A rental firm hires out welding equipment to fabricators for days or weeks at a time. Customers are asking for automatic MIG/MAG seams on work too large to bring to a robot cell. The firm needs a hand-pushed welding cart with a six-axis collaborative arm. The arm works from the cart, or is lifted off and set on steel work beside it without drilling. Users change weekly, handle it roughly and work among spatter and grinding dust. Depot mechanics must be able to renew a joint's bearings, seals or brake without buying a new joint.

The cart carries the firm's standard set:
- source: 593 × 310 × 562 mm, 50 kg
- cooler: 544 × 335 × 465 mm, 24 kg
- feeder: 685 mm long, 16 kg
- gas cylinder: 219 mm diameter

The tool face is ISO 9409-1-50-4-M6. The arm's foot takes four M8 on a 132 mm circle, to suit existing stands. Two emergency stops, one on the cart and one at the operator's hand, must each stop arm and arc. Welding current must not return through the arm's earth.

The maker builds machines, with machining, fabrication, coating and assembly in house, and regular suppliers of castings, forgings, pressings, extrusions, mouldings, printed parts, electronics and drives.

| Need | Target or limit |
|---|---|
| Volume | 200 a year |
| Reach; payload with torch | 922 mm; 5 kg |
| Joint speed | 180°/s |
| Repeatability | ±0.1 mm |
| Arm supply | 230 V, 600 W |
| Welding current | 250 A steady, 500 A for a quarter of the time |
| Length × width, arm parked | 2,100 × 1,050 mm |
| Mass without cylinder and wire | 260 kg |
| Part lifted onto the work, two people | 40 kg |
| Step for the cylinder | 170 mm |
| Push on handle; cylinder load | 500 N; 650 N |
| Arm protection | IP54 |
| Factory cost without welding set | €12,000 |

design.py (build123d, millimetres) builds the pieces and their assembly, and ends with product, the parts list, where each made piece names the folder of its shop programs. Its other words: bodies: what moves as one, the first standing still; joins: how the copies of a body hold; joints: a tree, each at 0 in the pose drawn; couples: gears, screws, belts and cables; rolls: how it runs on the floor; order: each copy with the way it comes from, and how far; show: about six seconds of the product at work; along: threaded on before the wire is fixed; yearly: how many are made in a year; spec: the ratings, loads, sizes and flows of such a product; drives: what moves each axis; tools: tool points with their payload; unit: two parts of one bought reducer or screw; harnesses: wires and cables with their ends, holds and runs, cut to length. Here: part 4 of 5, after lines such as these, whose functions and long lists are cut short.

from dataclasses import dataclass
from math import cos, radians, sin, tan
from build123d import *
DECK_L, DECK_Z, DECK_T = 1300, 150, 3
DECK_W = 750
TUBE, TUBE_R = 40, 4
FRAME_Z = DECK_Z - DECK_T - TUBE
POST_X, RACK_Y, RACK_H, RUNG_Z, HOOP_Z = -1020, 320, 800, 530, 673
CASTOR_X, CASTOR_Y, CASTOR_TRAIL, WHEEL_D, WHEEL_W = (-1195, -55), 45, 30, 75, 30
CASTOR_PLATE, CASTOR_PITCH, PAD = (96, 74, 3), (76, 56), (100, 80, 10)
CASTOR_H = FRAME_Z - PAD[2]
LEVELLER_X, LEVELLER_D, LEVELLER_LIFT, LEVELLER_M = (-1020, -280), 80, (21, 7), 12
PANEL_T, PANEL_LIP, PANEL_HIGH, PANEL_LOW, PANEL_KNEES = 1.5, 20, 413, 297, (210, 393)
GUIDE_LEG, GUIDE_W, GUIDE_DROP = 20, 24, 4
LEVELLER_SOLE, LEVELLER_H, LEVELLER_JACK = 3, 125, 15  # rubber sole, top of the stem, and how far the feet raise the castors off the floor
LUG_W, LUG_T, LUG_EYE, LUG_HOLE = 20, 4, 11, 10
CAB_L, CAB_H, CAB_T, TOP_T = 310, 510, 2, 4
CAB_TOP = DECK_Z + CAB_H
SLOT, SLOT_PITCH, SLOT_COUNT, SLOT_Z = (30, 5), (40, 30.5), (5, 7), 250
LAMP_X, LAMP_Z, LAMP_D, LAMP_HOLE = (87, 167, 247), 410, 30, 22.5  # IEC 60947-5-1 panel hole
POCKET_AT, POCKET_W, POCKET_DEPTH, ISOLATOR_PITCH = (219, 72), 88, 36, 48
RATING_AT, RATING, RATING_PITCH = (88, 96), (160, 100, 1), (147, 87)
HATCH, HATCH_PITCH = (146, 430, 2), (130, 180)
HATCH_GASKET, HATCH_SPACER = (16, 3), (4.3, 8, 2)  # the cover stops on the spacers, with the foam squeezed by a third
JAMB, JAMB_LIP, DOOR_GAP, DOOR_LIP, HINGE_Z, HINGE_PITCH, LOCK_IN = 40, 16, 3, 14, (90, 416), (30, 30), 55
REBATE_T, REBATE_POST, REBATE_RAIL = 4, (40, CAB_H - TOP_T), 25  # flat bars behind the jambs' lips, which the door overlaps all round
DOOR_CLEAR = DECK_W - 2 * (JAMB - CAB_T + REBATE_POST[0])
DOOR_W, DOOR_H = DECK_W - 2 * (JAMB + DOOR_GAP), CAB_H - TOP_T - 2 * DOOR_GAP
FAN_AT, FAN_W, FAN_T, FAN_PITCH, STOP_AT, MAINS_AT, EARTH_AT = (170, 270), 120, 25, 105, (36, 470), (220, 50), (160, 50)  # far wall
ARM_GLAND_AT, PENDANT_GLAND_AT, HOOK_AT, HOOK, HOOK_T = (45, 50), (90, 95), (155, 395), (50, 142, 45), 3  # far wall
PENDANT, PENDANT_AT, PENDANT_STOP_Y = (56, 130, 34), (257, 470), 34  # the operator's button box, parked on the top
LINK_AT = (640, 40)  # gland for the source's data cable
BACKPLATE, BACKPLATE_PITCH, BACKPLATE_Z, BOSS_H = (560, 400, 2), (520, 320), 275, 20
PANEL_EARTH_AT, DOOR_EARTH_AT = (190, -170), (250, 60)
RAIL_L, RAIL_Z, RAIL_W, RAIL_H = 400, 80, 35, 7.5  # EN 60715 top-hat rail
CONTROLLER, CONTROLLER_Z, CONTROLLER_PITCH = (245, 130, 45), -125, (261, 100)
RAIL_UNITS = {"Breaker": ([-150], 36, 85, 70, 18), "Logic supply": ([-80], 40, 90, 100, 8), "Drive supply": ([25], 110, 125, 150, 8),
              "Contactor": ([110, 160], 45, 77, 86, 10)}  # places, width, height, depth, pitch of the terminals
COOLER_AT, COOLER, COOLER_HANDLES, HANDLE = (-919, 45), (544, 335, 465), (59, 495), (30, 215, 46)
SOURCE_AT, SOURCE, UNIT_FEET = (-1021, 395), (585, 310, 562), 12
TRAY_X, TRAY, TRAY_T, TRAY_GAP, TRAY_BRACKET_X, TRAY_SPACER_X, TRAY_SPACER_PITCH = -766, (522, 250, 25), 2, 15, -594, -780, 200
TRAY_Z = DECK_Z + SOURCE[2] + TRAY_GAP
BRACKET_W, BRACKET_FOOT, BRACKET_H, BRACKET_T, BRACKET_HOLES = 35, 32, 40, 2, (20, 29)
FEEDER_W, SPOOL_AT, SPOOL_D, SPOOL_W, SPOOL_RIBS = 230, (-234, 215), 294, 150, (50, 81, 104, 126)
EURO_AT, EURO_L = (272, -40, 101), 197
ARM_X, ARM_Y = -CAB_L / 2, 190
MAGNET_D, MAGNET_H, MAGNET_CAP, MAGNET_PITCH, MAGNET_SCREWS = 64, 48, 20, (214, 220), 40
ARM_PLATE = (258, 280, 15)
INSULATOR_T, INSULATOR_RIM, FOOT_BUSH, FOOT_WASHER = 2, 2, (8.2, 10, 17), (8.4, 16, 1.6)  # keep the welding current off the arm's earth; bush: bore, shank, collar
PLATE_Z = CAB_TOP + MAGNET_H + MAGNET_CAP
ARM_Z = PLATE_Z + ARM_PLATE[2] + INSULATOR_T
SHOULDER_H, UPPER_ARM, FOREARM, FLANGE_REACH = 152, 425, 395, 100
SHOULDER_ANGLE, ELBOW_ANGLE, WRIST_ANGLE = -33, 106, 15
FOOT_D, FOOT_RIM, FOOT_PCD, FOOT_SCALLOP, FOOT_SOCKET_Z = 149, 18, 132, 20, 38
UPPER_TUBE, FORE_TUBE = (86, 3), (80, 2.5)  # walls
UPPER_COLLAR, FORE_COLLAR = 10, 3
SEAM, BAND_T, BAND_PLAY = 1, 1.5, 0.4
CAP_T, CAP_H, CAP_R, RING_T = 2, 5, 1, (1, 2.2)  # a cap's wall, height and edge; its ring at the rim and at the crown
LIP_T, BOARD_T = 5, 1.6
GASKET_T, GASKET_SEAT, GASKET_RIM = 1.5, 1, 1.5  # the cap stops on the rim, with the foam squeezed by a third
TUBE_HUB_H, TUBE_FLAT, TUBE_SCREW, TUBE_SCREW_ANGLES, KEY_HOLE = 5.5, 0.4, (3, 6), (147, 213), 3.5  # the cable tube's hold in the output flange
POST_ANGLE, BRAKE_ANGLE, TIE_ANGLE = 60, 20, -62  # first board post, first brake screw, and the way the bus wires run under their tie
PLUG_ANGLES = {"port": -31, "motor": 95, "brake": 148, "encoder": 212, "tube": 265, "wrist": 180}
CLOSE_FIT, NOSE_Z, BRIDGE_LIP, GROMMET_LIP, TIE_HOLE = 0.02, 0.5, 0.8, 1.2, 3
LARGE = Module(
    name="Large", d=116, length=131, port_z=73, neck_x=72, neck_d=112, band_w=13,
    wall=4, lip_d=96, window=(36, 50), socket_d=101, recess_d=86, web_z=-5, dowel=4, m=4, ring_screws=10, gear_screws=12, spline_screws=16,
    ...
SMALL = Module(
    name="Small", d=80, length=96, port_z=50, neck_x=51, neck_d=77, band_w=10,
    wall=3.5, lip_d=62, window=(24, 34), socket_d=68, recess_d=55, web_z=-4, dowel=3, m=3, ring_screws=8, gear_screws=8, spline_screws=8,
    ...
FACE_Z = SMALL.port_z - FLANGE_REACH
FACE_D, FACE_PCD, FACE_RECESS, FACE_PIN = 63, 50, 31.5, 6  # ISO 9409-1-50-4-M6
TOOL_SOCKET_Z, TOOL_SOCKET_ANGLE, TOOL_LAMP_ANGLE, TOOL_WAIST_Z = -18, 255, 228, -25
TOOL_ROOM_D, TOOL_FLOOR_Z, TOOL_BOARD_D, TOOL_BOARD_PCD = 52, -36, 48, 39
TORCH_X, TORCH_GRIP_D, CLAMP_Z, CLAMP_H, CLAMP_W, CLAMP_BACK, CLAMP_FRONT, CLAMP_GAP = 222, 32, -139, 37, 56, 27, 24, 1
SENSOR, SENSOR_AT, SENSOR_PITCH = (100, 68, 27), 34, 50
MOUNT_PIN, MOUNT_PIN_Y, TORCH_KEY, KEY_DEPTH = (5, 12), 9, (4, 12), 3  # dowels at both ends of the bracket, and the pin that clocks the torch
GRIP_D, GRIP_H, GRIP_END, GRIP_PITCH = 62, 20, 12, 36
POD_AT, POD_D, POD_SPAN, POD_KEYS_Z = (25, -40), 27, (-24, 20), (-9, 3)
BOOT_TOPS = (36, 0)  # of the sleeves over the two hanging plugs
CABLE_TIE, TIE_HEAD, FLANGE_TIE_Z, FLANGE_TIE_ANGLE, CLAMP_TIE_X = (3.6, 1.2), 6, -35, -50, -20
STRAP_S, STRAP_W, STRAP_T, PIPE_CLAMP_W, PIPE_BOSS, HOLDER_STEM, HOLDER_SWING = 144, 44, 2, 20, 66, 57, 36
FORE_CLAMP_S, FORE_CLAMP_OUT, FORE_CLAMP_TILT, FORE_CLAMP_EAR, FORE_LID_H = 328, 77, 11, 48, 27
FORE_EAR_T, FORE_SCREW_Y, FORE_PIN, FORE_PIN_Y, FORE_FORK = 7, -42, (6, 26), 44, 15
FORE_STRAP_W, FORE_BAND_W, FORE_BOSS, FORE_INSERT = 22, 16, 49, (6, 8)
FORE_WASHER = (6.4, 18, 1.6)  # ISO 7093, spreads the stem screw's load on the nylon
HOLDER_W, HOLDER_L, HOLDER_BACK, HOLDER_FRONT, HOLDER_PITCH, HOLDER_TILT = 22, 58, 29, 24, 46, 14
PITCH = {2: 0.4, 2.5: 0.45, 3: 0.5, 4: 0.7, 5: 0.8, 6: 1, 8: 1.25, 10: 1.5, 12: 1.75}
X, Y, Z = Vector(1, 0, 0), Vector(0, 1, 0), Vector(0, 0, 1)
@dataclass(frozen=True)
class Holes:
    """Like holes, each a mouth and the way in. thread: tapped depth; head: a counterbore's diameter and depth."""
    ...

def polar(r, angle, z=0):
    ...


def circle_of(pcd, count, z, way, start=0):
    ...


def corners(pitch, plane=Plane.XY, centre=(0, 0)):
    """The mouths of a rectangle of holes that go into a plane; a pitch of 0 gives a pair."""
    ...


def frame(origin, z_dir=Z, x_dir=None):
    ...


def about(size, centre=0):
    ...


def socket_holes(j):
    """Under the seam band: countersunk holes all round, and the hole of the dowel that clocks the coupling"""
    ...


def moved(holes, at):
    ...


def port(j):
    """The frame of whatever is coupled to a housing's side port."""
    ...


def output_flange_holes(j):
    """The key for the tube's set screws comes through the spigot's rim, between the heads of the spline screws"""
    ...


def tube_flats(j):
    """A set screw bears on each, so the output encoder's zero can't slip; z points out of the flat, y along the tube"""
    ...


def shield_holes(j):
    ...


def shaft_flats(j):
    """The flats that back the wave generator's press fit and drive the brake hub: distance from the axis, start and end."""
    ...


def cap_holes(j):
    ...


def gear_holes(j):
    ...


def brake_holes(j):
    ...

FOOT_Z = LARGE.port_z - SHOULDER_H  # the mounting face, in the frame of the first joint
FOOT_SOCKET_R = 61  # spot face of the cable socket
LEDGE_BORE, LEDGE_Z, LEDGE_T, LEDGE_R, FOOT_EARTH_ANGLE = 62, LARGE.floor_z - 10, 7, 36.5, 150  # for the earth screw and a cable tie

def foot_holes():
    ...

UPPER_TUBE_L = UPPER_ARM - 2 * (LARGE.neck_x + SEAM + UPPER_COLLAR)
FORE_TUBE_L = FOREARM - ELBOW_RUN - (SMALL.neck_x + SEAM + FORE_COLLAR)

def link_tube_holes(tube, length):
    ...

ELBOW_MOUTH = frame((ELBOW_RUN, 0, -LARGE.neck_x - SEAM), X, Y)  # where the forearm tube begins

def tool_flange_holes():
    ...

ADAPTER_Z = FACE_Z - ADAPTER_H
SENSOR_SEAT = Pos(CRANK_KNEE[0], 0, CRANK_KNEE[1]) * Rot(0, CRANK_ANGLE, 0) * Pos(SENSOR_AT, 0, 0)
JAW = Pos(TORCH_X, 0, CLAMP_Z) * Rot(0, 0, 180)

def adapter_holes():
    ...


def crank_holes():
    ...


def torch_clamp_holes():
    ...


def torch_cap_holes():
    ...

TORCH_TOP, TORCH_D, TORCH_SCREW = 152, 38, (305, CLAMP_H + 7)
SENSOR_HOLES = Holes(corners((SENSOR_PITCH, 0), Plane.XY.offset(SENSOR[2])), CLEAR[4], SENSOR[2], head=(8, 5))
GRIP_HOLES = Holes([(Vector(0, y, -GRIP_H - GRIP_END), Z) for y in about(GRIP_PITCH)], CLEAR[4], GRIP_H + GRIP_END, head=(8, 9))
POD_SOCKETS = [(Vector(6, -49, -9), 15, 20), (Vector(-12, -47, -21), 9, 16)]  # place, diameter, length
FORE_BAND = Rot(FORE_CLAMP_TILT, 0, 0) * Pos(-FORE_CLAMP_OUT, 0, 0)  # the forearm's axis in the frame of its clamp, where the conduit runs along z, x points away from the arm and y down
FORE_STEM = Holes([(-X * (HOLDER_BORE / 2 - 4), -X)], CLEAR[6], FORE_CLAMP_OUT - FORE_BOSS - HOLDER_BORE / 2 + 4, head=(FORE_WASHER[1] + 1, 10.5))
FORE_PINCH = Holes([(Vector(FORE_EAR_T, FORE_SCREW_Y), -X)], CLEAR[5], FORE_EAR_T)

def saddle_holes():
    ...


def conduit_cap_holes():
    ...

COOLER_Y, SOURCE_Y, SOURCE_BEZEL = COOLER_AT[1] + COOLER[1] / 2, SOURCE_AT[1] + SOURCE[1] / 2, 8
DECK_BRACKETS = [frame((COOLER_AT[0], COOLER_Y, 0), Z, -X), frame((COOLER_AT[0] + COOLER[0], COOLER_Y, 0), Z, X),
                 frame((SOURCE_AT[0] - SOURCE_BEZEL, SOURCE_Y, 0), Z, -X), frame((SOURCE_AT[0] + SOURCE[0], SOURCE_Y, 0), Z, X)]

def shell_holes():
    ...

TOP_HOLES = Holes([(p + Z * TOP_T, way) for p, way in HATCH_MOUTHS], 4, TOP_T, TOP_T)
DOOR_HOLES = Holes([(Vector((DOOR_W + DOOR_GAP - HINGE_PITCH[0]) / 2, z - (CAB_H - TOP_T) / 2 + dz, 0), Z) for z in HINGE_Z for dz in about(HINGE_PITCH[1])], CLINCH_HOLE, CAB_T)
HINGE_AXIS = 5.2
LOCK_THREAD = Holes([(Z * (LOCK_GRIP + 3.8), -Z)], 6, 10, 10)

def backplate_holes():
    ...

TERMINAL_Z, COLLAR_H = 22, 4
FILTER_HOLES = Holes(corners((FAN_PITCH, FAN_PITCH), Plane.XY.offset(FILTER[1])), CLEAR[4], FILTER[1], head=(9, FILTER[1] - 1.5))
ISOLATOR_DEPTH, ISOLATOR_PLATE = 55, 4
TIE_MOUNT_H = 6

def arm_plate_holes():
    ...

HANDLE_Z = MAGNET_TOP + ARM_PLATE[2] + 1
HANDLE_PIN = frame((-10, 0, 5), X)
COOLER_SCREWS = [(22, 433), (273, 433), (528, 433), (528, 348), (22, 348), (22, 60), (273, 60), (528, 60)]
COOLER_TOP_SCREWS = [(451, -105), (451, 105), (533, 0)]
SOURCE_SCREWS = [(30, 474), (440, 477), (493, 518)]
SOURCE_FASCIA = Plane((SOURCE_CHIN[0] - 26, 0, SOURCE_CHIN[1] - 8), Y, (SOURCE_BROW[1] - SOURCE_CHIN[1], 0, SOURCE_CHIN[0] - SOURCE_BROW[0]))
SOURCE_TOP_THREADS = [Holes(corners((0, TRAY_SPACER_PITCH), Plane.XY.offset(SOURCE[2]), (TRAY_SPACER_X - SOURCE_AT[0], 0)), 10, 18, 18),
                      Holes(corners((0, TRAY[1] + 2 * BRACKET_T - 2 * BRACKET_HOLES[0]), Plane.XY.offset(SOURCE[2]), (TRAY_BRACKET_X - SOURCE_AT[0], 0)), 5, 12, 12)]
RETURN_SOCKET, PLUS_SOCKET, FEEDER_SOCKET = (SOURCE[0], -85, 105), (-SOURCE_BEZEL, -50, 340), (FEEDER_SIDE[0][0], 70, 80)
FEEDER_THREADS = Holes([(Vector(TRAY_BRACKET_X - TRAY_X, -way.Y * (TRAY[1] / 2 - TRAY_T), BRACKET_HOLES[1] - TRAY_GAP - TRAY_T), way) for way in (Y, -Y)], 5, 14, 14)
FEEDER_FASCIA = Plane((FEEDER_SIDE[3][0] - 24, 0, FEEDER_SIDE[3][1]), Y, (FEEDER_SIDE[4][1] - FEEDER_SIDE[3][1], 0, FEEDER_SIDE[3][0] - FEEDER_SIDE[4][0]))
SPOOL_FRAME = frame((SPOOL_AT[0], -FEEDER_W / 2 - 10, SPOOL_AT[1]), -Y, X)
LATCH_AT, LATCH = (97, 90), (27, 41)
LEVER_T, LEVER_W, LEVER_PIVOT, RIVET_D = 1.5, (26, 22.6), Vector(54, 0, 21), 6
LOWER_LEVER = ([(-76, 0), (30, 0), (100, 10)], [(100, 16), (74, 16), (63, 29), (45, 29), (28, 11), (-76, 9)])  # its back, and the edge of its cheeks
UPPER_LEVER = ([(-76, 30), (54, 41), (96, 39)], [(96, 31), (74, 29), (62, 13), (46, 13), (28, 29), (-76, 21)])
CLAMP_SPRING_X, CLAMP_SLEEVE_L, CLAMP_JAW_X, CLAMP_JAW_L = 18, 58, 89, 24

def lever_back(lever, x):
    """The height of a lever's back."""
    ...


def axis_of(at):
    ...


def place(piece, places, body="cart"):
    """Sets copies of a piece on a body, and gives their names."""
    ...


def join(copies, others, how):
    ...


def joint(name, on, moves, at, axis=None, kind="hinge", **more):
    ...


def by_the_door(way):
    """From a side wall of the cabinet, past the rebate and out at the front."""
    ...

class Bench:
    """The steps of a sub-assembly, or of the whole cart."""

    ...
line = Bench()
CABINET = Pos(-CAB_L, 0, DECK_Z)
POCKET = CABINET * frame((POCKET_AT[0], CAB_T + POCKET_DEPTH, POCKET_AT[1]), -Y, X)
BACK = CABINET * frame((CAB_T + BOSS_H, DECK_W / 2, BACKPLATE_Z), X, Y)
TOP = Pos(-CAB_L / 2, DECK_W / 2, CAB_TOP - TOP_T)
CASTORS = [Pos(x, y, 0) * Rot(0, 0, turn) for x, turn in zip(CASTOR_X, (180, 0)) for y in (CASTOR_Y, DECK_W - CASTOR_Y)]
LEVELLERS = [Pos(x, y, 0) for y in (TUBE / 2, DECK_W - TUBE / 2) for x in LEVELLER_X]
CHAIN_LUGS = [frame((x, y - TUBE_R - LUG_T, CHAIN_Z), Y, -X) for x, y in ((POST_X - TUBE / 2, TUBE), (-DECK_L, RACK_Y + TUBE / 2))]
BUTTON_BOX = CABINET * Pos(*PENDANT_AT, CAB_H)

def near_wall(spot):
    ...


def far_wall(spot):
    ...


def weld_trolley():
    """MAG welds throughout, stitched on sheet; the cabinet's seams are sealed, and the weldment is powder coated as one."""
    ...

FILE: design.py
def fit_running_gear():
    for k, at in enumerate(CASTORS, 1):
        axle = frame((at * Pos(CASTOR_TRAIL, 0, WHEEL_D / 2)).position, Y)
        line.put(place("Castor plate", at) + place("Castor fork", at, f"fork {k}") + place("Castor wheel", axle, f"wheel {k}"), -Z)
        for y in about(CASTOR_PITCH[1]):
            row = Holes([(Vector(x, y), Z) for x in about(CASTOR_PITCH[0])], 8, 0)
            line.screw("ISO4017", 8, 12, row, at * Pos(0, 0, CASTOR_H), CASTOR_PLATE[2], then=(Plane(at).y_dir * y, -Z * CASTOR_H))
        joint(f"swivel {k}", "cart", f"fork {k}", at * Pos(0, 0, CASTOR_H - 12))
        joint(f"wheel {k}", f"fork {k}", f"wheel {k}", axle)
    for k, at in enumerate(LEVELLERS, 1):
        lift, body, pitch = LEVELLER_LIFT[(k - 1) % 2], f"leveller {k}", PITCH[LEVELLER_M]
        at = at * Pos(0, 0, lift)
        foot = Bench(body)
        foot.put(place("Leveller pad", at, body) + place("Leveller sole", at, body) + place("Leveller stem", at, body))
        foot.fit("Leveller lock nut", at * Pos(0, 0, 47), Z, 80, body)  # it is run up against the weld nut once the foot is set
        line.put(foot.done(), -Z)
        travel = (-lift - LEVELLER_JACK, DECK_Z - DECK_T - LEVELLER_H - lift)  # fully down, the stem still stands 3 through its weld nut
        joint(body, "cart", body, at * Pos(0, 0, FRAME_Z - lift), kind="screw", pitch=pitch, range=[360 * mm / pitch for mm in travel])


GLANDS = {"mains": far_wall(MAINS_AT), "link": CABINET * frame((0, *LINK_AT), -X), "pendant": far_wall(PENDANT_GLAND_AT), "arm": far_wall(ARM_GLAND_AT)}
GLAND_COPIES = {}
LAMPS = {"Green lamp": near_wall((LAMP_X[0], LAMP_Z)), "Red lamp": near_wall((LAMP_X[1], LAMP_Z)), "Buzzer": near_wall((LAMP_X[2], LAMP_Z)), "Emergency stop": far_wall(STOP_AT)}
ON_RAIL = {name: [BACK * Pos(x, RAIL_Z, BACKPLATE[2] + RAIL_H) for x in sizes[0]] for name, sizes in RAIL_UNITS.items()}
CONTROL_BOX = BACK * Pos(0, CONTROLLER_Z, BACKPLATE[2])
ISOLATOR = POCKET * Rot(0, 180, 0)
FAN = far_wall(FAN_AT) * Pos(0, 0, -CAB_T) * Rot(0, 180, 0)
DOOR = CABINET * frame((CAB_L, DECK_W / 2, (CAB_H - TOP_T) / 2), -X, Y)
EARTH_POINTS = {"cabinet": far_wall(EARTH_AT), "panel": BACK * frame(Vector(PANEL_EARTH_AT), -Z, X), "door": DOOR * frame(Vector(DOOR_EARTH_AT), -Z, X)}
EARTH_STACKS = {}
EARTH_NUTS = [-CAB_T - 5.3 - 5.7 * k for k in range(5)]  # a ring lug lies between each two
TIE_MOUNTS = {**{name: BACK * Pos(x, y, BACKPLATE[2]) * Rot(0, 0, turn) for name, x, y, turn in (
    ("breaker", -150, -25, 90), ("logic supply", -118, 180, 0), ("drive supply", -25, 180, 0), ("upper corner", 200, 180, 0), ("lower corner", 265, -90, 90),
    ("lower lamps", -240, -50, 90), ("upper lamps", -240, 80, 90), ("lower stop", 220, -50, 90), ("upper stop", 220, 90, 90))},
    **{name: frame((-90, y, DECK_Z), Z, Y) for name, y in (("far floor", 570), ("near floor", 260))}, "top": frame((ARM_X + 25, 660, CAB_TOP), Z, polar(1, 70))}


def fit_cabinet():
    panel, seats = Bench("switchgear"), backplate_holes()
    sheet = panel.fit("Mounting panel", BACK)
    for holes in seats.values():
        panel.nuts("Clinch nut", holes, BACK, sheet, "press")
    panel.earth("panel", 2, sheet)
    rail = panel.fit("Top-hat rail", BACK * Pos(0, RAIL_Z, BACKPLATE[2]), X)
    panel.screw("ISO7380", 4, 6, seats["rail"], BACK, 1)
    for name, places in ON_RAIL.items():
        for at in places:
            panel.fit(name, at, Y, RAIL_L, to=rail, by="clamp")
    mounts = list(TIE_MOUNTS.values())
    panel.fit("Tie mount", mounts[:-3], X, to=sheet, by="glue")
    panel.fit("Controller", CONTROL_BOX, X)
    panel.screw("ISO7380", 4, 8, seats["controller"], BACK, 2)
    line.put(panel.done(), path=[[30, 0, 0], [0, 0, -35], [CAB_L, 0, 0]])
    line.screw("ISO4762", 6, 12, Holes(corners(BACKPLATE_PITCH), 6, 0), BACK, BACKPLATE[2])
    line.fit("Tie mount", mounts[-3:-1], Z, to=["Deck-1"], by="glue")
    line.fit("Tie mount", mounts[-1], Z, to=["Cabinet top-1"], by="glue")
    for (name, at), head in zip(LAMPS.items(), ("Green lens", "Red lens", "Buzzer cap", "Emergency stop button")):
        line.put(place(name, at) + place(head, at), axis_of(at), 60)
        line.fit("Panel nut", at * Pos(0, 0, -CAB_T - 4), path=[list(axis_of(at) * -85), [0, 0, -TUBE], [CAB_L, 0, 0]])
    line.fit("Isolator", ISOLATOR, Y)
    dial = POCKET * Pos(0, 0, PANEL_T)
    handle = line.put(place("Isolator plate", dial) + place("Isolator knob", dial, "isolator knob"), -Y, 70)
    line.screw("ISO7380", 4, 12, Holes(corners((ISOLATOR_PITCH, ISOLATOR_PITCH)), 4, 0), dial, ISOLATOR_PLATE)
    joint("isolator", "cart", "isolator knob", dial * Pos(0, 0, 10), range=[-90, 0], holds_by=handle)
    line.put(place("Fan frame", FAN) + place("Fan impeller", FAN), path=by_the_door(-Y))
    line.fit("Fan filter", far_wall(FAN_AT), Y)
    line.screw("ISO7380", 4, 12, FILTER_HOLES, far_wall(FAN_AT))
    line.fit("Vent mat", near_wall((CAB_L / 2, SLOT_Z)) * Pos(0, 0, -CAB_T), Y, 20, to=["Cabinet shell-1"], by="glue")
    line.screw("ISO4017", 5, 35, Holes([(Vector(), -Z)], 5, 0), EARTH_POINTS["cabinet"])
    line.fit("Rating plate", near_wall(RATING_AT), -Y)
    line.fit("Rivet", [CABINET * frame(p - way * RATING[2], -way) for p, way in shell_holes()["rating"].mouths], -Y, 10)
    line.fit("Hatch gasket", TOP * Pos(0, 0, TOP_T), Z)
    line.fit("Hatch spacer", [TOP * Pos(p) for p, _ in TOP_HOLES.mouths], Z)
    line.fit("Hatch cover", TOP * Pos(0, 0, TOP_T + HATCH_SPACER[2]), Z)
    line.screw("ISO7380", 4, 8, TOP_HOLES, TOP, HATCH_SPACER[2] + HATCH[2])
    for name, at in GLANDS.items():
        body, nut = ("Arm gland", "Arm gland nut") if name == "arm" else ("Cable gland", "Gland nut")
        GLAND_COPIES[name] = line.fit(body, at, axis_of(at), 20)[0]
        line.fit(nut, at * Pos(0, 0, -CAB_T - 5), path=by_the_door(-axis_of(at)))
    stop = BUTTON_BOX * Pos(0, PENDANT_STOP_Y, PENDANT[2])
    pendant = line.put(place("Button box", BUTTON_BOX) + place("Button box collar", stop) + place("Button box stop", stop), Z)
    join(pendant[:1], ["Cabinet top-1"], "magnet")
    line.earth("cabinet", 4)


def hang_door():
    lock, leaf = DOOR * Pos(LOCK_IN - DOOR_W / 2, 0, 0), Bench("door")
    sheet = leaf.fit("Door", DOOR, body="door")
    leaf.nuts("Clinch nut", DOOR_HOLES, DOOR, sheet, "press", "door")
    leaf.earth("door", 1, sheet, "door")
    leaf.fit("Door seal", DOOR * Pos(0, 0, CAB_T), -X, body="door", to=sheet, by="glue")
    pair = leaf.put(place("Lock housing", lock, "door") + place("Lock insert", lock, "lock cam"), X)
    leaf.fit("Panel nut", lock * Pos(0, 0, CAB_T), -X, body="door")
    leaf.fit("Lock cam", lock, -X, body="lock cam")
    leaf.screw("ISO4017", 6, 8, LOCK_THREAD, lock, 0.2, "lock cam")
    line.put(leaf.done(), path=[[0.6, 14, 0], [60, 0, 0]], turn={"at": [-JAMB_LIP - REBATE_T, (DECK_W - DOOR_CLEAR) / 2, 0], "axis": [0, 0, 1], "angle": -2.5})
    hinges = [Pos(0, DECK_W - JAMB - DOOR_GAP / 2, DECK_Z + z) for z in HINGE_Z]
    for at in hinges:
        line.put(place("Jamb hinge leaf", at) + place("Door hinge leaf", at, "door"), X)
    line.screw("ISO7380", 4, 8, shell_holes()["hinges"], CABINET, 3)
    line.screw("ISO7380", 4, 8, DOOR_HOLES, DOOR, 3, "door")
    joint("door", "cart", "door", hinges[0] * Pos(HINGE_AXIS, 0, 0), range=[0, 180], after={"door lock": 90}, holds_by="hand")
    joint("door lock", "door", "lock cam", lock, range=[0, 90], holds_by=pair)


COOLER_BASE, SOURCE_BASE = Pos(COOLER_AT[0], COOLER_Y, DECK_Z), Pos(SOURCE_AT[0], SOURCE_Y, DECK_Z)
FEEDER = Pos(TRAY_X, SOURCE_Y, TRAY_Z + TRAY_T)
EURO = FEEDER * frame(EURO_AT, X, Z)
WELDING_PLUGS = [SOURCE_BASE * frame(RETURN_SOCKET, X), SOURCE_BASE * frame(PLUS_SOCKET, -X), FEEDER * frame(FEEDER_SOCKET, -X)]
RETURN_CLAMP = COOLER_BASE * Pos(COOLER_HANDLES[0], 0, COOLER[2] + HANDLE[2])


def case_screws(at, spots, width):
    return [at * frame((x, way.Y * width / 2, z), way) for x, z in spots for way in (-Y, Y)]


def fit_welding_set():
    foot_hole, upright_hole = Holes([(Vector(BRACKET_HOLES[0], 0, 0), -Z)], 5, 0), Holes([(Vector(0, 0, BRACKET_HOLES[1]), -X)], 5, 0)
    fascia = SOURCE_BASE * Location(SOURCE_FASCIA) * Pos(0, 60, 0)
    line.put([copy for part in ("case", "front", "back") for copy in place(f"Source {part}", SOURCE_BASE)] + place("Source fascia", fascia)
             + place("Source display", [fascia * Pos(x, 20, 0) for x in about(120)]) + place("Source case screw", case_screws(SOURCE_BASE, SOURCE_SCREWS, SOURCE[1]))
             + place("Source eye bolt", [SOURCE_BASE * Pos(31, y, SOURCE[2]) for y in about(SOURCE[1] - 46)]), Z, 820)
    line.put(place("Cooler case", COOLER_BASE) + place("Cooler front", COOLER_BASE) + place("Cooler handle", [COOLER_BASE * Pos(x, 0, COOLER[2]) for x in COOLER_HANDLES])
             + place("Cooler case screw", case_screws(COOLER_BASE, COOLER_SCREWS, COOLER[1]) + [COOLER_BASE * frame((COOLER[0], y, 405), X) for y in about(COOLER[1] - 50)]
                     + [COOLER_BASE * Pos(*p, COOLER[2]) for p in COOLER_TOP_SCREWS]), Z, 820)
    for at, length in zip(DECK_BRACKETS, (8, 12, 8, 8)):
        at = Pos(0, 0, DECK_Z) * at
        line.fit("Angle bracket", at, Z)
        line.screw("ISO4017", 5, 8, foot_hole, at, BRACKET_T)
        line.screw("ISO4017", 5, length, upright_hole, at, BRACKET_T)
    brackets = [frame((TRAY_BRACKET_X, SOURCE_Y - way.Y * (TRAY[1] / 2 + BRACKET_T), TRAY_Z - TRAY_GAP), Z, way) for way in (Y, -Y)]
    for at in brackets:
        line.fit("Angle bracket", at, Z)
        line.screw("ISO4017", 5, 8, foot_hole, at, BRACKET_T)
    line.fit("Tray spacer", [SOURCE_BASE * Pos(p) for p, _ in SOURCE_TOP_THREADS[0].mouths], Z)
    line.fit("Feeder tray", Pos(TRAY_X, SOURCE_Y, TRAY_Z), Z)
    line.screw("ISO4017", 10, 30, SOURCE_TOP_THREADS[0], SOURCE_BASE, TRAY_GAP + TRAY_T)
    feeder = line.put(place("Feeder body", FEEDER) + place("Feeder door", FEEDER) + place("Spool cover", FEEDER * SPOOL_FRAME) + place("Feeder fascia", FEEDER * Location(FEEDER_FASCIA) * Pos(0, 64, 0))
                      + place("Feeder latch", FEEDER * frame((LATCH_AT[0], -FEEDER_W / 2, LATCH_AT[1]), -Y, X)), Z, 260)
    line.screw("ISO7380", 5, 12, FEEDER_THREADS, FEEDER, TRAY_T + BRACKET_T)
    line.fit("Torch plug", EURO, X, to=feeder[:1], by="press")  # its union nut holds it
    for at, socket in zip(WELDING_PLUGS, ("Source front-1", "Source back-1", "Feeder body-1")):
        line.fit("Welding plug", at, axis_of(at), 20, to=[socket], by="press")  # a twist locks it
    backs = [frame((CLAMP_JAW_X, 0, lever_back(lever, CLAMP_JAW_X)), Vector(a[1] - b[1], 0, b[0] - a[0]) * inward, (b[0] - a[0], 0, b[1] - a[1]))
             for lever, inward in ((LOWER_LEVER, 1), (UPPER_LEVER, -1)) for a, b in [lever[0][1:]]]
    clamp = line.put([copy for part in ("", " lever", " sleeve", " rivet", " spring") for copy in place("Earth clamp" + part, RETURN_CLAMP)]
                     + place("Earth clamp jaw", [RETURN_CLAMP * at * Pos(0, 0, LEVER_T) for at in backs])
                     + place("Earth clamp screw", [RETURN_CLAMP * at * Rot(180, 0, 0) for at in backs]), Z)
    join(clamp[:1], ["Cooler handle-1"], "rests")
    line.fit("Clamp tie", RETURN_CLAMP, to=["Earth clamp-1"], by="tie", in_place="tied")


def drop_in_panels():
    x, y = POST_X + TUBE / 2 + PANEL_T + 2, (GUIDE_W - PANEL_LIP) / 2
    line.fit("Near side panel", frame((x, y, DECK_Z), Y, -X), Z, PANEL_HIGH + 10, to=["Deck-1"], by="rests")
    line.fit("Far side panel", frame((x, DECK_W - y, DECK_Z), -Y, X), Z, PANEL_HIGH + 10, to=["Deck-1"], by="rests")


def hang_chain():
    """With no cylinder aboard it hangs behind the near post; in use it draws the cylinder into the rack's corner, and shuts on the rear post's lug"""
    line.fit("Cylinder chain", Pos((CHAIN_LUGS[0] * Pos(LUG_EYE, 0.9 - LUG_HOLE / 2, LUG_T / 2)).position), to=["Chain lug-1"], by="linked", in_place="opened")


def leaning(angle):
    return Vector(sin(radians(angle)), 0, cos(radians(angle)))


UPPER_WAY, FORE_WAY = leaning(SHOULDER_ANGLE), leaning(SHOULDER_ANGLE + ELBOW_ANGLE)
WRIST_WAY, TOOL_UP = (leaning(SHOULDER_ANGLE + ELBOW_ANGLE + WRIST_ANGLE - turn) for turn in (0, 90))
SHOULDER = Vector(ARM_X, ARM_Y, ARM_Z + SHOULDER_H)
ELBOW = SHOULDER + UPPER_WAY * UPPER_ARM
WRIST = ELBOW + FORE_WAY * FOREARM
SIZE = dict(enumerate([LARGE] * 3 + [SMALL] * 3, 1))
CASE = {n: frame(centre - up * SIZE[n].port_z, up, port_way) for n, (centre, up, port_way) in enumerate([
    (SHOULDER, Z, Y), (SHOULDER + Y * LARGE.offset, Y, UPPER_WAY), (ELBOW + Y * LARGE.offset, Y, -UPPER_WAY),
    (WRIST, -Y, -FORE_WAY), (WRIST + Y * SMALL.offset, -WRIST_WAY, -Y), (WRIST + (Y + WRIST_WAY) * SMALL.offset, TOOL_UP, -WRIST_WAY)], 1)}
OUTPUT = {1: Pos(CASE[1].position), 2: CASE[1] * port(LARGE), 3: frame(CASE[3].position, Y, FORE_WAY),
          4: CASE[5] * port(SMALL), 5: CASE[6] * port(SMALL), 6: frame(CASE[6].position, TOOL_UP, WRIST_WAY)}
TOOL = OUTPUT[6]
LINKS = ["cart", "shoulder", "upper arm", "forearm", "wrist 1", "wrist 2", "tool"]
CASE_BODY = {n: LINKS[n if n < 3 else n - 1] for n in SIZE}
OUTPUT_BODY = {n: LINKS[n - 1 if n < 3 else n] for n in SIZE}
AXES = {1: Z, 2: Y, 3: Y, 4: Y, 5: WRIST_WAY, 6: -TOOL_UP}
TRAVEL = {1: (175, 0), 2: (175, SHOULDER_ANGLE), 3: (160, ELBOW_ANGLE), 4: (175, WRIST_ANGLE), 5: (175, -90), 6: (175, 0)}  # half the range, and where the joint stands in it
# These are the controller's ranges. Toward their ends the torch meets the cart or another link, as on any such arm, and a taught path keeps clear of that.
RATIO = 101  # 202 teeth over 200, with the flexspline held
GROMMETS = {}


def of_joint(n, part):
    return f"{SIZE[n].name} {part}-{(n - 1) % 3 + 1}"


def build_module(n):
    """One joint: the drive is built as a cartridge, slid into its housing, and closed by the output flange and the boards.
    It comes apart again by its screws and rings, and a puller on the wave generator; only the magnets of rotor and output encoder stay bonded on their shafts."""
    j, at, out_at, case, out, rotor = SIZE[n], CASE[n], OUTPUT[n], CASE_BODY[n], OUTPUT_BODY[n], f"J{n} rotor"
    up, lengths = axis_of(at), j.screw_lengths
    part, high = lambda name: f"{j.name} {name}", lambda z: at * Pos(0, 0, z)
    bearing = lambda z: place(part("bearing inner ring"), high(z), rotor) + place(part("bearing outer ring"), high(z), case)

    shield = Bench(f"J{n} shield")
    shield.fit(part("end shield"), at, body=case)
    fixed = shield.put(bearing(j.fixed_z), -up, 20)
    shield.fit(part("bearing retainer"), high(j.rear_z), -up, 20, case)
    shield.screw("ISO4762", j.small_m, lengths["retainer"], shield_holes(j)["retainer"], at, body=case)
    shield = shield.done()

    spindle = Bench(rotor)
    shaft = spindle.fit(part("rotor shaft"), at, body=rotor)
    spindle.fit(part("rotor"), at, up, 70, rotor, shaft, "glue")
    floating = spindle.put(bearing(j.motor_z - j.bearing[2]), -up, 50)
    spindle.put(shield, up, 50)  # the press's sleeve bears on the inner ring, through the shield's lip
    join([floating[0], fixed[0]], shaft, "press")
    spindle.fit(part("retaining ring"), at, up, 30, rotor, shaft, "snap")
    spindle = spindle.done()

    output = Bench(f"J{n} output")
    flange = output.fit(part("output flange"), out_at, body=out)
    output.fit(part("nose seal"), high(NOSE_Z), up, 20, out, flange, "press")
    output.fit(part("dowel"), out_at * Pos(j.dowel_r, 0, j.floor_z - 4), -up, 15, out, flange, "press")
    output = output.done()

    quill = Bench(f"J{n} tube")
    tube = quill.fit(part("cable tube"), out_at, body=out)
    quill.fit(part("output encoder ring"), out_at, up, 20, out, tube, "glue")
    quill = quill.done()

    steady, seat = Bench(f"J{n} bridge"), high(j.bridge_z + BRIDGE_LIP)
    bridge = steady.fit(part("encoder bridge"), at, body=case)
    rings = steady.put(place(part("tube bearing inner ring"), seat, out) + place(part("tube bearing outer ring"), seat, case), up, 20)
    join(rings[1:], bridge, "press")
    steady = steady.done()

    drive = Bench(f"J{n} drive")
    board = drive.fit(part("driver board"), high(j.board_z), body=case)
    GROMMETS[n] = drive.fit("Elbow grommet" if n == 3 else part("grommet"), high(j.board_z), up, 20, case, board, "snap")[0]
    drive = drive.done()

    module = Bench(f"J{n}")
    carrier = module.fit(part("motor carrier"), at, body=case)
    module.fit(part("stator"), at, up, 50, case, carrier, "press")  # shrunk in, with the carrier at 150 C
    module.fit(part("shaft seal"), high(j.seal_z) * Rot(180, 0, 0), -up, 20, case, carrier, "press")
    module.fit(part("preload spring"), high(j.spring_z), up, 60, case)
    module.put(spindle, up, 90)
    module.screw("ISO4762", j.small_m, lengths["shield"], shield_holes(j)["carrier"], at, body=case)
    gear = module.put(place(part("wave generator"), at, rotor) + place(part("flexspline"), at, case) + place(part("crossed roller outer ring"), at, case)
                      + place(part("crossed roller inner ring"), out_at, out) + place(part("circular spline"), out_at, out), -up, 50)
    join(gear[:1], shaft, "press")  # the shaft's rear end stands on the anvil, so the bearings take no load
    module.fit(part("circlip"), at, -up, 20, rotor, shaft, "snap")
    module.put(place(part("brake"), at, case) + place(part("brake disc"), at, rotor), up)
    module.screw("ISO4762", j.small_m, lengths["brake"], brake_holes(j), at, body=case)
    module.fit(part("motor encoder ring"), at, up, 20, rotor)
    grub = at * frame((shaft_flats(j)[1][0] + j.set_screw[1], 0, (j.hub_z + j.shaft_top) / 2), X)
    module.fit(part("set screw"), grub, axis_of(grub), 20, rotor)
    posts = lambda z: circle_of(j.post_pcd, 3, z, -Z, POST_ANGLE)
    module.fit(part("long standoff"), [at * Pos(p) * Rot(0, 0, POST_ANGLE) for p, _ in shield_holes(j)["posts"].mouths], up, 40, case)
    module.fit(part("housing"), at, up, j.length, case)
    module.screw("ISO4762", j.m, lengths["gear"], gear_holes(j), at, body=case)
    module.fit(part("output seal"), at, -up, 20, case, [of_joint(n, "housing")], "press")
    module.put(output, -up, 30)
    module.screw("ISO4762", j.m, lengths["flange"], output_flange_holes(j)["spline"], out_at, body=out)
    module.put(quill, up, j.length + 20)
    for grub in (out_at * Location(flat.offset(TUBE_SCREW[1])) for flat in tube_flats(j)):
        module.fit("Tube set screw", grub, axis_of(grub), j.d / 2, out)  # 0.2 N m, with thread locker
    module.fit(part("encoder read head"), at, up, 40, case)
    module.put(steady, up, 40)
    module.fit(part("short standoff"), [at * Pos(p) * Rot(0, 0, POST_ANGLE) for p, _ in posts(j.bridge_z + j.bridge_t)], up, 40, case)
    module.put(drive, up, 40)
    module.screw("ISO4762", j.small_m, lengths["board"], Holes(posts(j.board_z + BOARD_T), j.small_m, 0), at, body=case)

    half, now = TRAVEL[n]
    joint(f"J{n}", LINKS[n - 1], LINKS[n], high(j.race_z + 8), AXES[n], range=[-half - now, half - now])
    joint(rotor, case, rotor, high(j.stack_z), AXES[n])
    return module.done()


def couple(j, at, body, band=None):
    """Screws a coupling all round and draws its band over the heads."""
    line.screw("ISO10642", j.m, j.screw_lengths["ring"], socket_holes(j)["ring"], at, -0.2, body)
    line.fit(band or f"{j.name} seam band", at * Pos(0, 0, j.floor_z + BAND_PLAY / 2) * Rot(0, 0, 250), body=body, in_place="opened")


PLATE = Pos(ARM_X, ARM_Y, PLATE_Z)
BASE_SOCKET = OUTPUT[1] * frame((0, FOOT_SOCKET_R, FOOT_Z + FOOT_SOCKET_Z), Y, X)
TOOL_BOARD = TOOL * Pos(0, 0, TOOL_FLOOR_Z + SMALL.posts[1])
TOOL_SOCKET, TOOL_LAMP = (TOOL * frame(polar(SMALL.neck_d / 2, a, TOOL_SOCKET_Z), polar(1, a), polar(1, a + 90)) for a in (TOOL_SOCKET_ANGLE, TOOL_LAMP_ANGLE))

def fit_magnet_base():
    """The magnets bear 4 times a joint's peak torque against tipping; on the cart, two pins take the twist, with 850 N each at the brake's torque."""
    base, holes = Bench("magnet base"), arm_plate_holes()
    plate = base.fit("Arm plate", PLATE)
    base.fit("Foot dowel", [PLATE * Pos(p - Z * 10) for p, _ in holes["pins"].mouths], Z, to=plate, by="press")
    magnets = [Pos(ARM_X + p.X, ARM_Y + p.Y, CAB_TOP) for p, _ in corners(MAGNET_PITCH)]
    for k, at in enumerate(magnets, 1):
        parts = base.put(place("Magnet body", at) + place("Magnet cap", at) + place("Magnet rotor", at, f"magnet {k}"), -Z, 50)
        join(parts[:1], ["Cabinet top-1"], "magnet")
        joint(f"magnet {k}", "cart", f"magnet {k}", at * Pos(0, 0, MAGNET_H), range=[0, 180], holds_by=parts[1:])
    base.screw("ISO4762", 6, 25, holes["magnets"], PLATE)
    for k, at in enumerate(magnets, 1):
        base.fit("Magnet handle", at * Pos(0, 0, HANDLE_Z), Z, 30, f"magnet {k}")
        base.fit("Handle pin", at * Pos(0, 0, HANDLE_Z) * HANDLE_PIN, X if k > 2 else -X, 35, f"magnet {k}", [f"Magnet rotor-{k}"], "press")
    base.fit("Foot insulator", PLATE * Pos(0, 0, ARM_PLATE[2]), Z, 60)
    base.fit("Foot", OUTPUT[1], Z, 60)
    bolts = foot_holes()["bolts"]
    for piece, lift in (("Insulating bush", 0), ("Foot washer", INSULATOR_T)):
        base.fit(piece, [OUTPUT[1] * Pos(p + Z * lift) for p, _ in bolts.mouths], Z, 80)
    base.screw("ISO4762", 8, 35, bolts, OUTPUT[1], INSULATOR_T + FOOT_WASHER[2])
    base.fit("Base socket", BASE_SOCKET, Y)
    base.screw("ISO7380", 4, 8, foot_holes()["earth"], OUTPUT[1], 1)  # over the earth lead's ring lug, on bare metal
    EARTH_STACKS["foot"] = base.steps[-1]["put"]
    line.put(base.done(), Z)


def fit_tube_end(bench, j, at, body, tube):
    tube_end = bench.fit(f"{j.name} tube end", at, -axis_of(at), 50, body, tube, "glue")
    bench.fit(f"{j.name} dowel", at * Pos(j.dowel_r, 0, j.floor_z - 4), -axis_of(at), 15, body, tube_end, "press")


def pin_laps(bench, tube, at, patterns, body):
    """The pins go in while the adhesive is wet, and so set the axes at both ends of the link parallel."""
    for mouth, way in (m for holes in patterns for m in moved(holes, at).mouths):
        bench.fit("Link pin", frame(mouth + way * 0.1, way), -way, 15, body, tube, "press")


def build_arm():
    for n in (1, 2):
        line.put(build_module(n), axis_of(CASE[n]))
        couple(LARGE, OUTPUT[n], OUTPUT_BODY[n])
    lower, upper, wrist = CASE[2] * port(LARGE), CASE[3] * port(LARGE), CASE[4] * port(SMALL)
    link = Bench("upper arm tube")
    tube = link.fit("Upper arm tube", lower * Pos(0, 0, UPPER_COLLAR), body="upper arm")
    liner = link.fit("Clamp liner", STRAP, body="upper arm", in_place="wound", to=tube, by="glue")
    link.fit("Pipe clamp", STRAP, -UPPER_WAY, STRAP_S, "upper arm", liner, "clamp")
    for at in (lower, upper):
        fit_tube_end(link, LARGE, at, "upper arm", tube)
    pin_laps(link, tube, lower * Pos(0, 0, UPPER_COLLAR), link_tube_holes(UPPER_TUBE, UPPER_TUBE_L), "upper arm")
    line.put(link.done(), UPPER_WAY)
    couple(LARGE, lower, "upper arm", "Grey seam band")
    line.put(build_module(3), UPPER_WAY)
    couple(LARGE, upper, "upper arm", "Grey seam band")
    link = Bench("forearm")
    elbow = link.fit("Elbow", OUTPUT[3], body="forearm")
    tube = link.fit("Forearm tube", OUTPUT[3] * ELBOW_MOUTH, FORE_WAY, 50, "forearm", elbow, "glue")
    fit_tube_end(link, SMALL, wrist, "forearm", tube)
    pin_laps(link, tube, OUTPUT[3] * ELBOW_MOUTH, link_tube_holes(FORE_TUBE, FORE_TUBE_L), "forearm")
    liner = link.fit("Forearm liner", FORE_CLAMP * Pos(0, 0, -FORE_STRAP_W / 2), body="forearm", in_place="wound", to=tube, by="glue")
    link.fit("Forearm band", FORE_CLAMP * Pos(0, 0, -FORE_BAND_W / 2), FORE_WAY, 60, "forearm", liner, "clamp")
    line.put(link.done(), -Y)
    couple(LARGE, OUTPUT[3], "forearm")
    line.put(build_module(4), FORE_WAY)
    couple(SMALL, wrist, "forearm")
    for n in (5, 6):
        line.put(build_module(n), -axis_of(OUTPUT[n - 1]))
        couple(SMALL, OUTPUT[n - 1], CASE_BODY[n])
    line.fit("Tube bush", TOOL * Pos(0, 0, SMALL.tube_z), -TOOL_UP, 10, "tool", [of_joint(6, "cable tube")], "press")
    hand, holes = Bench("tool flange"), tool_flange_holes()["board"]
    hand.fit("Tool flange", TOOL, body="tool")
    hand.fit("Small short standoff", [TOOL * Pos(p) for p, _ in holes.mouths], TOOL_UP, 50, "tool")
    hand.fit("Tool board", TOOL_BOARD, TOOL_UP, 50, "tool")
    hand.screw("ISO4762", 2.5, 5, holes, TOOL, SMALL.posts[1] + BOARD_T, "tool")
    for name, at in (("Tool socket", TOOL_SOCKET), ("Tool lamp", TOOL_LAMP)):
        hand.fit(name, at, axis_of(at), 20, "tool")
    line.put(hand.done(), -TOOL_UP)
    couple(SMALL, TOOL, "tool")


def close_caps():
    for n, j in SIZE.items():
        at, up, body = CASE[n], axis_of(CASE[n]), CASE_BODY[n]
        line.fit(f"{j.name} cap gasket", at * Pos(0, 0, j.length - GASKET_SEAT), up, 20, body)
        cap = line.fit(f"{j.name} cap", at, up, 20, body)
        line.screw("ISO10642", 3, 8, cap_holes(j)["cap"], at, -0.1, body)
        line.fit(f"{j.name} cap ring", at * Pos(0, 0, j.length + CAP_T), up, 20, body, cap, "snap")


TORCH = TOOL * Pos(TORCH_X, 0, CLAMP_Z)
GRIP = TOOL * Pos(0, 0, ADAPTER_Z)


def fit_torch():
    down, forward, holes = -TOOL_UP, WRIST_WAY, adapter_holes()
    line.fit("Tool dowel", TOOL * Pos(polar(FACE_PCD / 2, 90, FACE_Z - 5.5)), down, 15, "tool", ["Tool flange-1"], "press")
    line.fit("Tool adapter", TOOL, down, 20, "tool")
    line.screw("ISO4762", 6, 30, holes["face"], TOOL, body="tool")
    mount, pins = Bench("torch bracket"), crank_holes()
    bracket = mount.fit("Torch bracket", TOOL, body="tool")
    for mouths in (moved(pins[name], TOOL).mouths for name in ("adapter dowels", "clamp dowels")):
        mount.fit("Bracket dowel", [frame(p - way * MOUNT_PIN[1] / 2, way) for p, way in mouths], -mouths[0][1], 15, "tool", bracket, "press")
    line.put(mount.done(), forward, 20)
    line.screw("ISO4762", 6, 65, holes["crank"], TOOL, body="tool")
    seat = Bench("torch clamp")
    clamp = seat.fit("Torch clamp", TOOL * JAW, body="tool")
    seat.fit("Torch key pin", TOOL * JAW * frame((TORCH_GRIP_D / 2 - KEY_DEPTH, 0, CLAMP_H / 2), X), forward, 20, "tool", clamp, "press")
    line.put(seat.done(), forward, 20)
    line.screw("ISO4762", 5, 16, torch_clamp_holes()["crank"], TOOL * JAW, body="tool")
    torch = line.put(place("Torch", TORCH, "tool") + place("Torch nozzle", TORCH, "tool")
                     + place("Torch body screw", TORCH * frame(polar(TORCH_D / 2 - 2, *TORCH_SCREW), polar(1, TORCH_SCREW[0])), "tool"), forward)
    clamp = clamp + line.fit("Torch clamp cap", TORCH, forward, 30, "tool")
    line.screw("ISO4762", 5, 25, torch_cap_holes()["pinch"], TORCH, body="tool")
    join(torch[:1], clamp, "clamp")
    line.fit("Seam sensor", TOOL * SENSOR_SEAT, axis_of(TOOL * SENSOR_SEAT), 30, "tool")
    line.screw("ISO4762", 4, 30, SENSOR_HOLES, TOOL * SENSOR_SEAT, body="tool")
    parts = place("Teach grip", GRIP, "tool") + place("Teach grip ring", GRIP * Pos(0, 0, -GRIP_H), "tool")
    for (spot, _, length), (socket, plug) in zip(POD_SOCKETS, (("Pod socket", "Pod plug"), ("Pod jack", "Pod jack plug"))):
        parts += place(socket, GRIP * Pos(spot), "tool") + place(plug, GRIP * Pos(spot - Z * length), "tool")
    line.put(parts, down)
    line.screw("ISO4762", 4, 30, GRIP_HOLES, GRIP, body="tool")
    line.fit("Flange tie", TOOL * Pos(0, 0, FLANGE_TIE_Z) * Rot(0, 0, FLANGE_TIE_ANGLE), body="tool", to=["Tool flange-1"], by="tie", in_place="tied")
    line.fit("Tool plug", TOOL_SOCKET, axis_of(TOOL_SOCKET), 20, "tool", ["Tool socket-1"], "press")  # its coupling nut holds it


STRAP = frame(SHOULDER + Y * LARGE.offset + UPPER_WAY * STRAP_S, UPPER_WAY, leaning(SHOULDER_ANGLE - 90)) * Rot(0, 0, -HOLDER_SWING)
FORE_CLAMP = frame(ELBOW + FORE_WAY * FORE_CLAMP_S, FORE_WAY, -Y)
HOLDERS = [STRAP * Pos(PIPE_BOSS + HOLDER_STEM + HOLDER_BACK, 0, PIPE_CLAMP_W / 2) * Rot(-HOLDER_TILT, 0, 0),
           FORE_CLAMP * FORE_BAND.inverse()]
PAST_FEEDER = (200, 250, 0)  # the holder's screws come in between the shoulder and the feeder


def fit_conduit_holders():
    (upper, fore), stem = HOLDERS, Plane(STRAP).x_dir
    cap = upper * Pos(0, 0, -HOLDER_W / 2)
    line.fit("Holder spacer", STRAP * frame((PIPE_BOSS, 0, PIPE_CLAMP_W / 2), X), stem, 20, "upper arm")
    line.fit("Conduit saddle", cap * Rot(0, 0, 180), stem, 20, "upper arm")
    line.screw("ISO4762", 6, 70, saddle_holes()["stem"], cap * Rot(0, 0, 180), body="upper arm", then=[stem * 25, PAST_FEEDER])
    holder, out, pin = Bench("forearm clamp"), Plane(fore).x_dir, fore * Pos(0, FORE_PIN_Y)
    clamp = holder.fit("Forearm clamp", fore, body="forearm")
    holder.fit("Lid insert", fore * frame(Y * FORE_SCREW_Y, X), out, 20, "forearm", clamp, "press")
    holder.fit("Lid pin", pin * Pos(0, 0, -FORE_PIN[1] / 2), axis_of(fore), 40, "forearm", clamp, "press")
    line.put(holder.done(), out, 30)
    line.fit("Forearm washer", fore * frame(FORE_STEM.mouths[0][0] - X * FORE_STEM.head[1], X), out, 20, "forearm")
    line.screw("ISO7380", 6, 12, FORE_STEM, fore, FORE_WASHER[2], "forearm")  # 2.5 N m
    line.fit("Conduit cap", cap, stem, 30, "upper arm")
    line.screw("ISO4762", 4, 20, conduit_cap_holes()["pinch"], cap, body="upper arm", then=[stem * 25, PAST_FEEDER])
    line.fit("Forearm clamp lid", fore, Plane(fore * Rot(0, 0, -60)).x_dir, 60, "forearm", turn={"at": list(pin.position), "axis": list(axis_of(fore)), "angle": 30})
    line.fit("Lid screw", fore * frame(FORE_PINCH.mouths[0][0], X), out, 25, "forearm")


weld_trolley()
fit_running_gear()
fit_cabinet()
fit_welding_set()
drop_in_panels()
hang_chain()
fit_magnet_base()
build_arm()
close_caps()
fit_torch()
fit_conduit_holders()
hang_door()


# ================================================================ wiring
# Rails: 230 V 10 A from the mains cord, through isolator and breaker, to both supplies.
#   Earth comes to a bolt of its own in the cabinet, and goes on to the supplies, the door, the mounting panel, the controller and the arm's foot.
#   The foot is insulated from the magnet base, so that no welding current returns by this earth.
#   48 V 20 A from the drive supply, through two contactors and the controller's chopper and 16 A electronic fuse, which opens within 2 s at 20 A, down the arm cable;
#   it runs with CAN from drive to drive, on two wires and two terminals a pole. Up to the third drive all wires and contacts bear the supply's 20 A without end.
#   The controller plans moves within 470 W mean and 960 W peak; the currents listed below are those at 600 W. The wrist (5.9 A) has an 8 A fuse on the third drive, and each brake (0.13 A) one of 0.5 A on its own.
#   24 V 2.5 A from the logic supply to the controller, whose outputs feed lamps, buzzer, fan, button box and the contactors' coils.
#   12 V and 3.3 V are made on each drive, 24 V 1 A for key pod and seam sensor on the tool board, behind a 1.5 A fuse.
#   The drives' CAN ends on the tool board. The tools have an RS-485 link of their own, proof against 70 V, on screened twisted pairs.
#   380 V, 38 A at most, goes by its own cord to the welding source, which has its own breaker and feeds cooler, feeder and torch.
# Each drive has its motor on J3, its brake on J4 and both encoders on J5.
# Either emergency stop, on the button box or on the cabinet, opens both channels of the controller's safety relay. It drops both contactors, whose mirror contacts it
# checks before a restart, and lays the chopper's resistor across the arm's bus, so that the brakes close. Its two dry contacts in the source's enable loop
# stop arc and wire feed, as they do when the isolator is off.
HARNESSES = []
BUS = (("+48V", "red"), ("+48V", "red"), ("GND", "black"), ("GND", "black"), ("CANH", "yellow"), ("CANL", "green"))


def spot(at, *p):
    return list((at * Pos(Vector(*p))).position)


def heading(at, way):
    return list((at * Pos(way)).position - at.position)


def led(at, *points):
    return [spot(at, p) for p in points]


def terminal(copy, by, at, p, out, row=None, **more):
    return {"on": copy, "by": by, "at": spot(at, p), "out": heading(at, out), **({} if row is None else {"row": heading(at, row)}), **more}


def harness(name, after, ends, runs, **more):
    HARNESSES.append({"name": name, "after": after, "ends": ends, "runs": runs, **more})


def cable(name, after, kind, d, amps, a, b, way, cores=(), loaded=2, **holds):
    load = {"cores": [[net, str(k), str(k), colour, amps if k <= loaded else 0.05] for k, (net, colour) in enumerate(cores, 1)]} if cores else {"amps": amps}
    harness(name, after, {"a": a, "b": b}, [["a", *(list(w) if isinstance(w, (tuple, Vector)) else w for w in way), "b"]], holds=holds,
            cables=[{"kind": kind, "d": d, "from": "a", "to": "b", **load}])


def drive_plug(n, plug, **more):
    return {"board": of_joint(n, "driver board"), "ref": f"J{['port', 'tube', 'motor', 'brake', 'encoder', 'wrist'].index(plug) + 1}", **more}


def pin_to_pin(cores, size, amps):
    return [[net, f"a.{k}", f"b.{k}", f"{size} {colour}", amps] for k, (net, colour) in enumerate(cores, 1)]


def wire_joint(n):
    j, at = SIZE[n], CASE[n]
    large, riser = j is LARGE, j.d / 2 - j.wall - 4
    encoder = (("+3V3", "red"), ("GND", "black"), ("ENC_CLK", "yellow"), ("ENC_DATA", "green"), ("ENC_MOTOR", "blue"), ("ENC_OUTPUT", "white"))
    for plug, part, r, z, pitch, length, wires in (
            ("motor", "stator", j.stator[0] / 2 - 2, j.stack_top + j.winding / 2, 3 if large else 1.8, 75 if large else 60,
             pin_to_pin(zip("UVW", ("red", "white", "black")), "AWG16 silicone" if large else "AWG22 silicone", 9.6 if large else 2)),
            ("brake", "brake", j.brake[0] / 2, j.shield_top + 3, 1.25, 55 if large else 40, pin_to_pin((("BRAKE_FEED", "red"), ("BRAKE", "blue")), "AWG26 silicone", 0.13)),
            ("encoder", "encoder read head", j.encoder_d[1] / 2 + 3, j.read_z + BOARD_T / 2, 1, 55 if large else 31, pin_to_pin(encoder, "AWG28 silicone", 0.07))):
        angle = PLUG_ANGLES[plug]
        ends = {"a": terminal(of_joint(n, part), "lead", at, polar(r, angle, z), polar(1, angle), polar(1, angle + 90), pitch=pitch), "b": drive_plug(n, plug, after=f"@J{n} drive")}
        harness(f"J{n} {plug}", of_joint(n, part), ends, [["a", length, *led(at, polar(riser, angle, min(z + 10, j.board_z)), polar(riser - 1, angle, j.board_z + 1)), "b"]], wires=wires)


def down_the_tube(n):
    j = SIZE[n]
    return led(CASE[n], Z * (j.track_z - 4), Z * j.shoulder_z, Z * j.web_z)


def out_of_the_port(n):
    """Over the board's edge, and in a slack bow round the brake to the side port."""
    j, angle = SIZE[n], PLUG_ANGLES["port"]
    r = j.d / 2 - j.wall - j.grommet[0]
    return led(CASE[n], polar(r - 2, angle, j.board_z), polar(r, angle - 8, j.hub_z - 2), polar(r, angle + 10, j.port_z + 6), (j.d / 2, -3, j.port_z + 1))


def wire_bus():
    """The daisy chain: fine-stranded PTFE wires that lie loose, and untwisted in the middle of their joint's range; only the CAN pair is twisted.
    They end in bare ferrules, no thicker than the wire, which pass tubes and grommets both ways, so a coupling parts once one cap is off and six terminals are open.
    A grommet on the axis and a tie on top of the next board keep the twist off the terminals. Each length is tied when it is laid, from the open cap"""
    plug = lambda n, name: drive_plug(n, name, out=heading(CASE[n], -Y if name == "port" else polar(-1, PLUG_ANGLES[name])))
    grommet = lambda n: {"by": GROMMETS[n], "at": spot(CASE[n], Z * (SIZE[n].board_z + BOARD_T / 2)), "along": heading(CASE[n], Z)}
    board_tie = lambda n: {"tie": of_joint(n, "driver board"), "along": heading(CASE[n], polar(1, TIE_ANGLE)),
                           "at": spot(CASE[n], *SIZE[n].tie_at, SIZE[n].board_z + BOARD_T + SIZE[n].grommet[0] / 2 + 0.2)}
    from_port, from_tube = lambda n: (plug(n, "port"), board_tie(n), out_of_the_port(n)), lambda n, name="tube": (plug(n, name), grommet(n), down_the_tube(n))
    foot = (terminal("Base socket-1", "lead", BASE_SOCKET, -9 * Z, -Z, X, pitch=3),
            {"tie": "Foot-1", "at": spot(OUTPUT[1], 0, LEDGE_R, LEDGE_Z - LEDGE_T - 3), "along": list(Y), "after": "Base socket-1"}, led(OUTPUT[1], (0, 22, -42), (0, 8, -54), (0, -6, -40)))
    tool = ({"board": "Tool board-1", "ref": "J1", "out": heading(TOOL, -Y)}, {"by": "Tube bush-1", "at": spot(TOOL, 0, 0, SMALL.tube_z + 1.5), "along": list(TOOL_UP), "after": "@tool flange"}, [])
    last = ({**plug(6, "tube"), "after": "@tool flange"}, {**grommet(6), "after": "@tool flange"}, down_the_tube(6)[:-1])
    for k, ((a, first, there), (b, second, back), lengths, amps) in enumerate((
            (foot, from_tube(1), (19, 225, 29), 12.5),
            (from_port(1), from_tube(2), (19, 230, 29), 12.5),
            (from_port(2), from_port(3), (19, 500, 19), 12.5),
            (from_tube(3, "wrist"), (*from_port(4)[:2], out_of_the_port(4) + led(OUTPUT[3], ELBOW_MOUTH.position, (30, 0, -65), (4, 0, -35))), (20, 605, 10), 5.9),
            (from_tube(4), from_port(5), (19, 165, 10), 4.1),
            (from_tube(5), from_port(6), (19, 165, 10), 2.3),
            (last, tool, (19, 96, 22), 0.6)), 1):
        power, data = ("AWG16 flex PTFE", "AWG22 flex PTFE") if k < 4 else ("AWG22 flex PTFE", "AWG24 flex PTFE")
        cores = [("WRIST>+48V" if k == 4 and net == "+48V" else net, colour) for net, colour in BUS]
        span = ["h1", lengths[1], *there, *back[::-1], "h2"]
        if k == 3:  # the length in the upper arm crosses no joint, and is laced
            span = {"via": span, "cover": "ties"}
        harness(f"Bus {k}", f"@J{k}" if k in SIZE else "Tool board-1", {"a": a, "b": b}, [["a", lengths[0], "h1"], span, ["h2", lengths[2], "b"]],
                holds={"h1": first, "h2": second}, wires=pin_to_pin(cores, power, amps / 2)[:4] + pin_to_pin(cores, data, 0.05)[4:])
    screw, mouth = EARTH_STACKS["foot"][0], foot_holes()["earth"].mouths[0][0]
    harness("Foot earth", "Base socket-1", {"a": terminal("Base socket-1", "lead", BASE_SOCKET, (0, 5, -9), -Z), "b": terminal(screw, "ring M4", OUTPUT[1], mouth, polar(-1, FOOT_EARTH_ANGLE), Z, after=screw)},
            [["a", 85, *led(OUTPUT[1], (-6, 25, -46), (-14, 2, -36)), "b"]], wires=[["PE", "a.1", "b.1", "AWG16 silicone green-yellow"]])


SPARE_TURN = [(17, -47, -38), (19, -66, -52), (33, -72, -70), (52, -66, -62), (55, -52, -42), (39, -45, -27), (17, -47, -26), (-4, -47, -40), (-11, -47, -62)]  # of the sensor's cable


def wire_tool():
    """Both outer cables have a spatter-proof jacket; their screens lie on the plug's nut and on the cases."""
    cores = (("+24V_OUT", "brown"), ("GND", "blue"), ("IN1", "white"), ("IN2", "black"), ("TOOL_A", "yellow"), ("TOOL_B", "green"))
    for name, at, ref, length, wires in (("Tool socket", TOOL_SOCKET, "J2", 22, pin_to_pin(cores, "AWG28 silicone", 0.3)),
                                         ("Tool lamp", TOOL_LAMP, "J3", 19, pin_to_pin((("LAMP", "red"), ("SINK", "black")), "AWG28 silicone", 0.01))):
        ends = {"a": terminal(f"{name}-1", "lead", at, -10 * Z, -Z, X, pitch=1), "b": {"board": "Tool board-1", "ref": ref, "fitted_in_place": True}}
        harness(name, f"{name}-1", ends, [["a", length, "b"]], wires=wires)
    pod_top, jack_top = (terminal("Teach grip-1", "lead", GRIP, p, Z) for p in ((*POD_AT, POD_SPAN[1]), (POD_SOCKETS[1][0].X, POD_SOCKETS[1][0].Y, BOOT_TOPS[1])))
    cable("Key pod cable", "Tool plug-1", "6x0.14 screened twisted PUR cable", 4, 0.3, terminal("Tool socket-1", "M8 6", TOOL_SOCKET, (20, 0, 15), X, drawn="Tool plug-1"),
          pod_top, [66], cores)
    hanger = polar(FACE_D / 2 + CABLE_TIE[1] + TIE_HEAD + 2.5, FLANGE_TIE_ANGLE, FLANGE_TIE_Z + 2)
    ends = {"a": terminal("Seam sensor-1", "lead", TOOL * SENSOR_SEAT, (-SENSOR[0] / 2, -18, SENSOR[2] / 3), -X), "b": jack_top}
    harness("Seam sensor cable", "Tool plug-1", ends, [["a", 34, "hanger"], {"via": ["hanger", 215, *led(TOOL, *SPARE_TURN), "b"], "dressed": True}],
            holds={"hanger": {"tie": "Flange tie-1", "at": spot(TOOL, hanger), "along": heading(TOOL, polar(1, FLANGE_TIE_ANGLE - 90))}},
            cables=[{"kind": "4x0.14 screened twisted PUR cable", "d": 3.5, "from": "a", "to": "b", "amps": 0.2}])


def tie(name, r):
    at = TIE_MOUNTS[name]
    return {"tie": f"Tie mount-{list(TIE_MOUNTS).index(name) + 1}", "at": spot(at, 0, 0, TIE_MOUNT_H + r), "along": heading(at, X)}


def gland(name):
    return {"by": GLAND_COPIES[name], "at": spot(GLANDS[name], 0, 0, 12), "along": heading(GLANDS[name], Z)}


def clamps(name, way, k=1):
    """The screw terminals on the top or the underside of a unit on the rail."""
    return terminal(f"{name}-{k}", "ferrule", ON_RAIL[name][k - 1], Z * TERMINAL_Z + way * RAIL_UNITS[name][2] / 2, way, X, pitch=RAIL_UNITS[name][4])
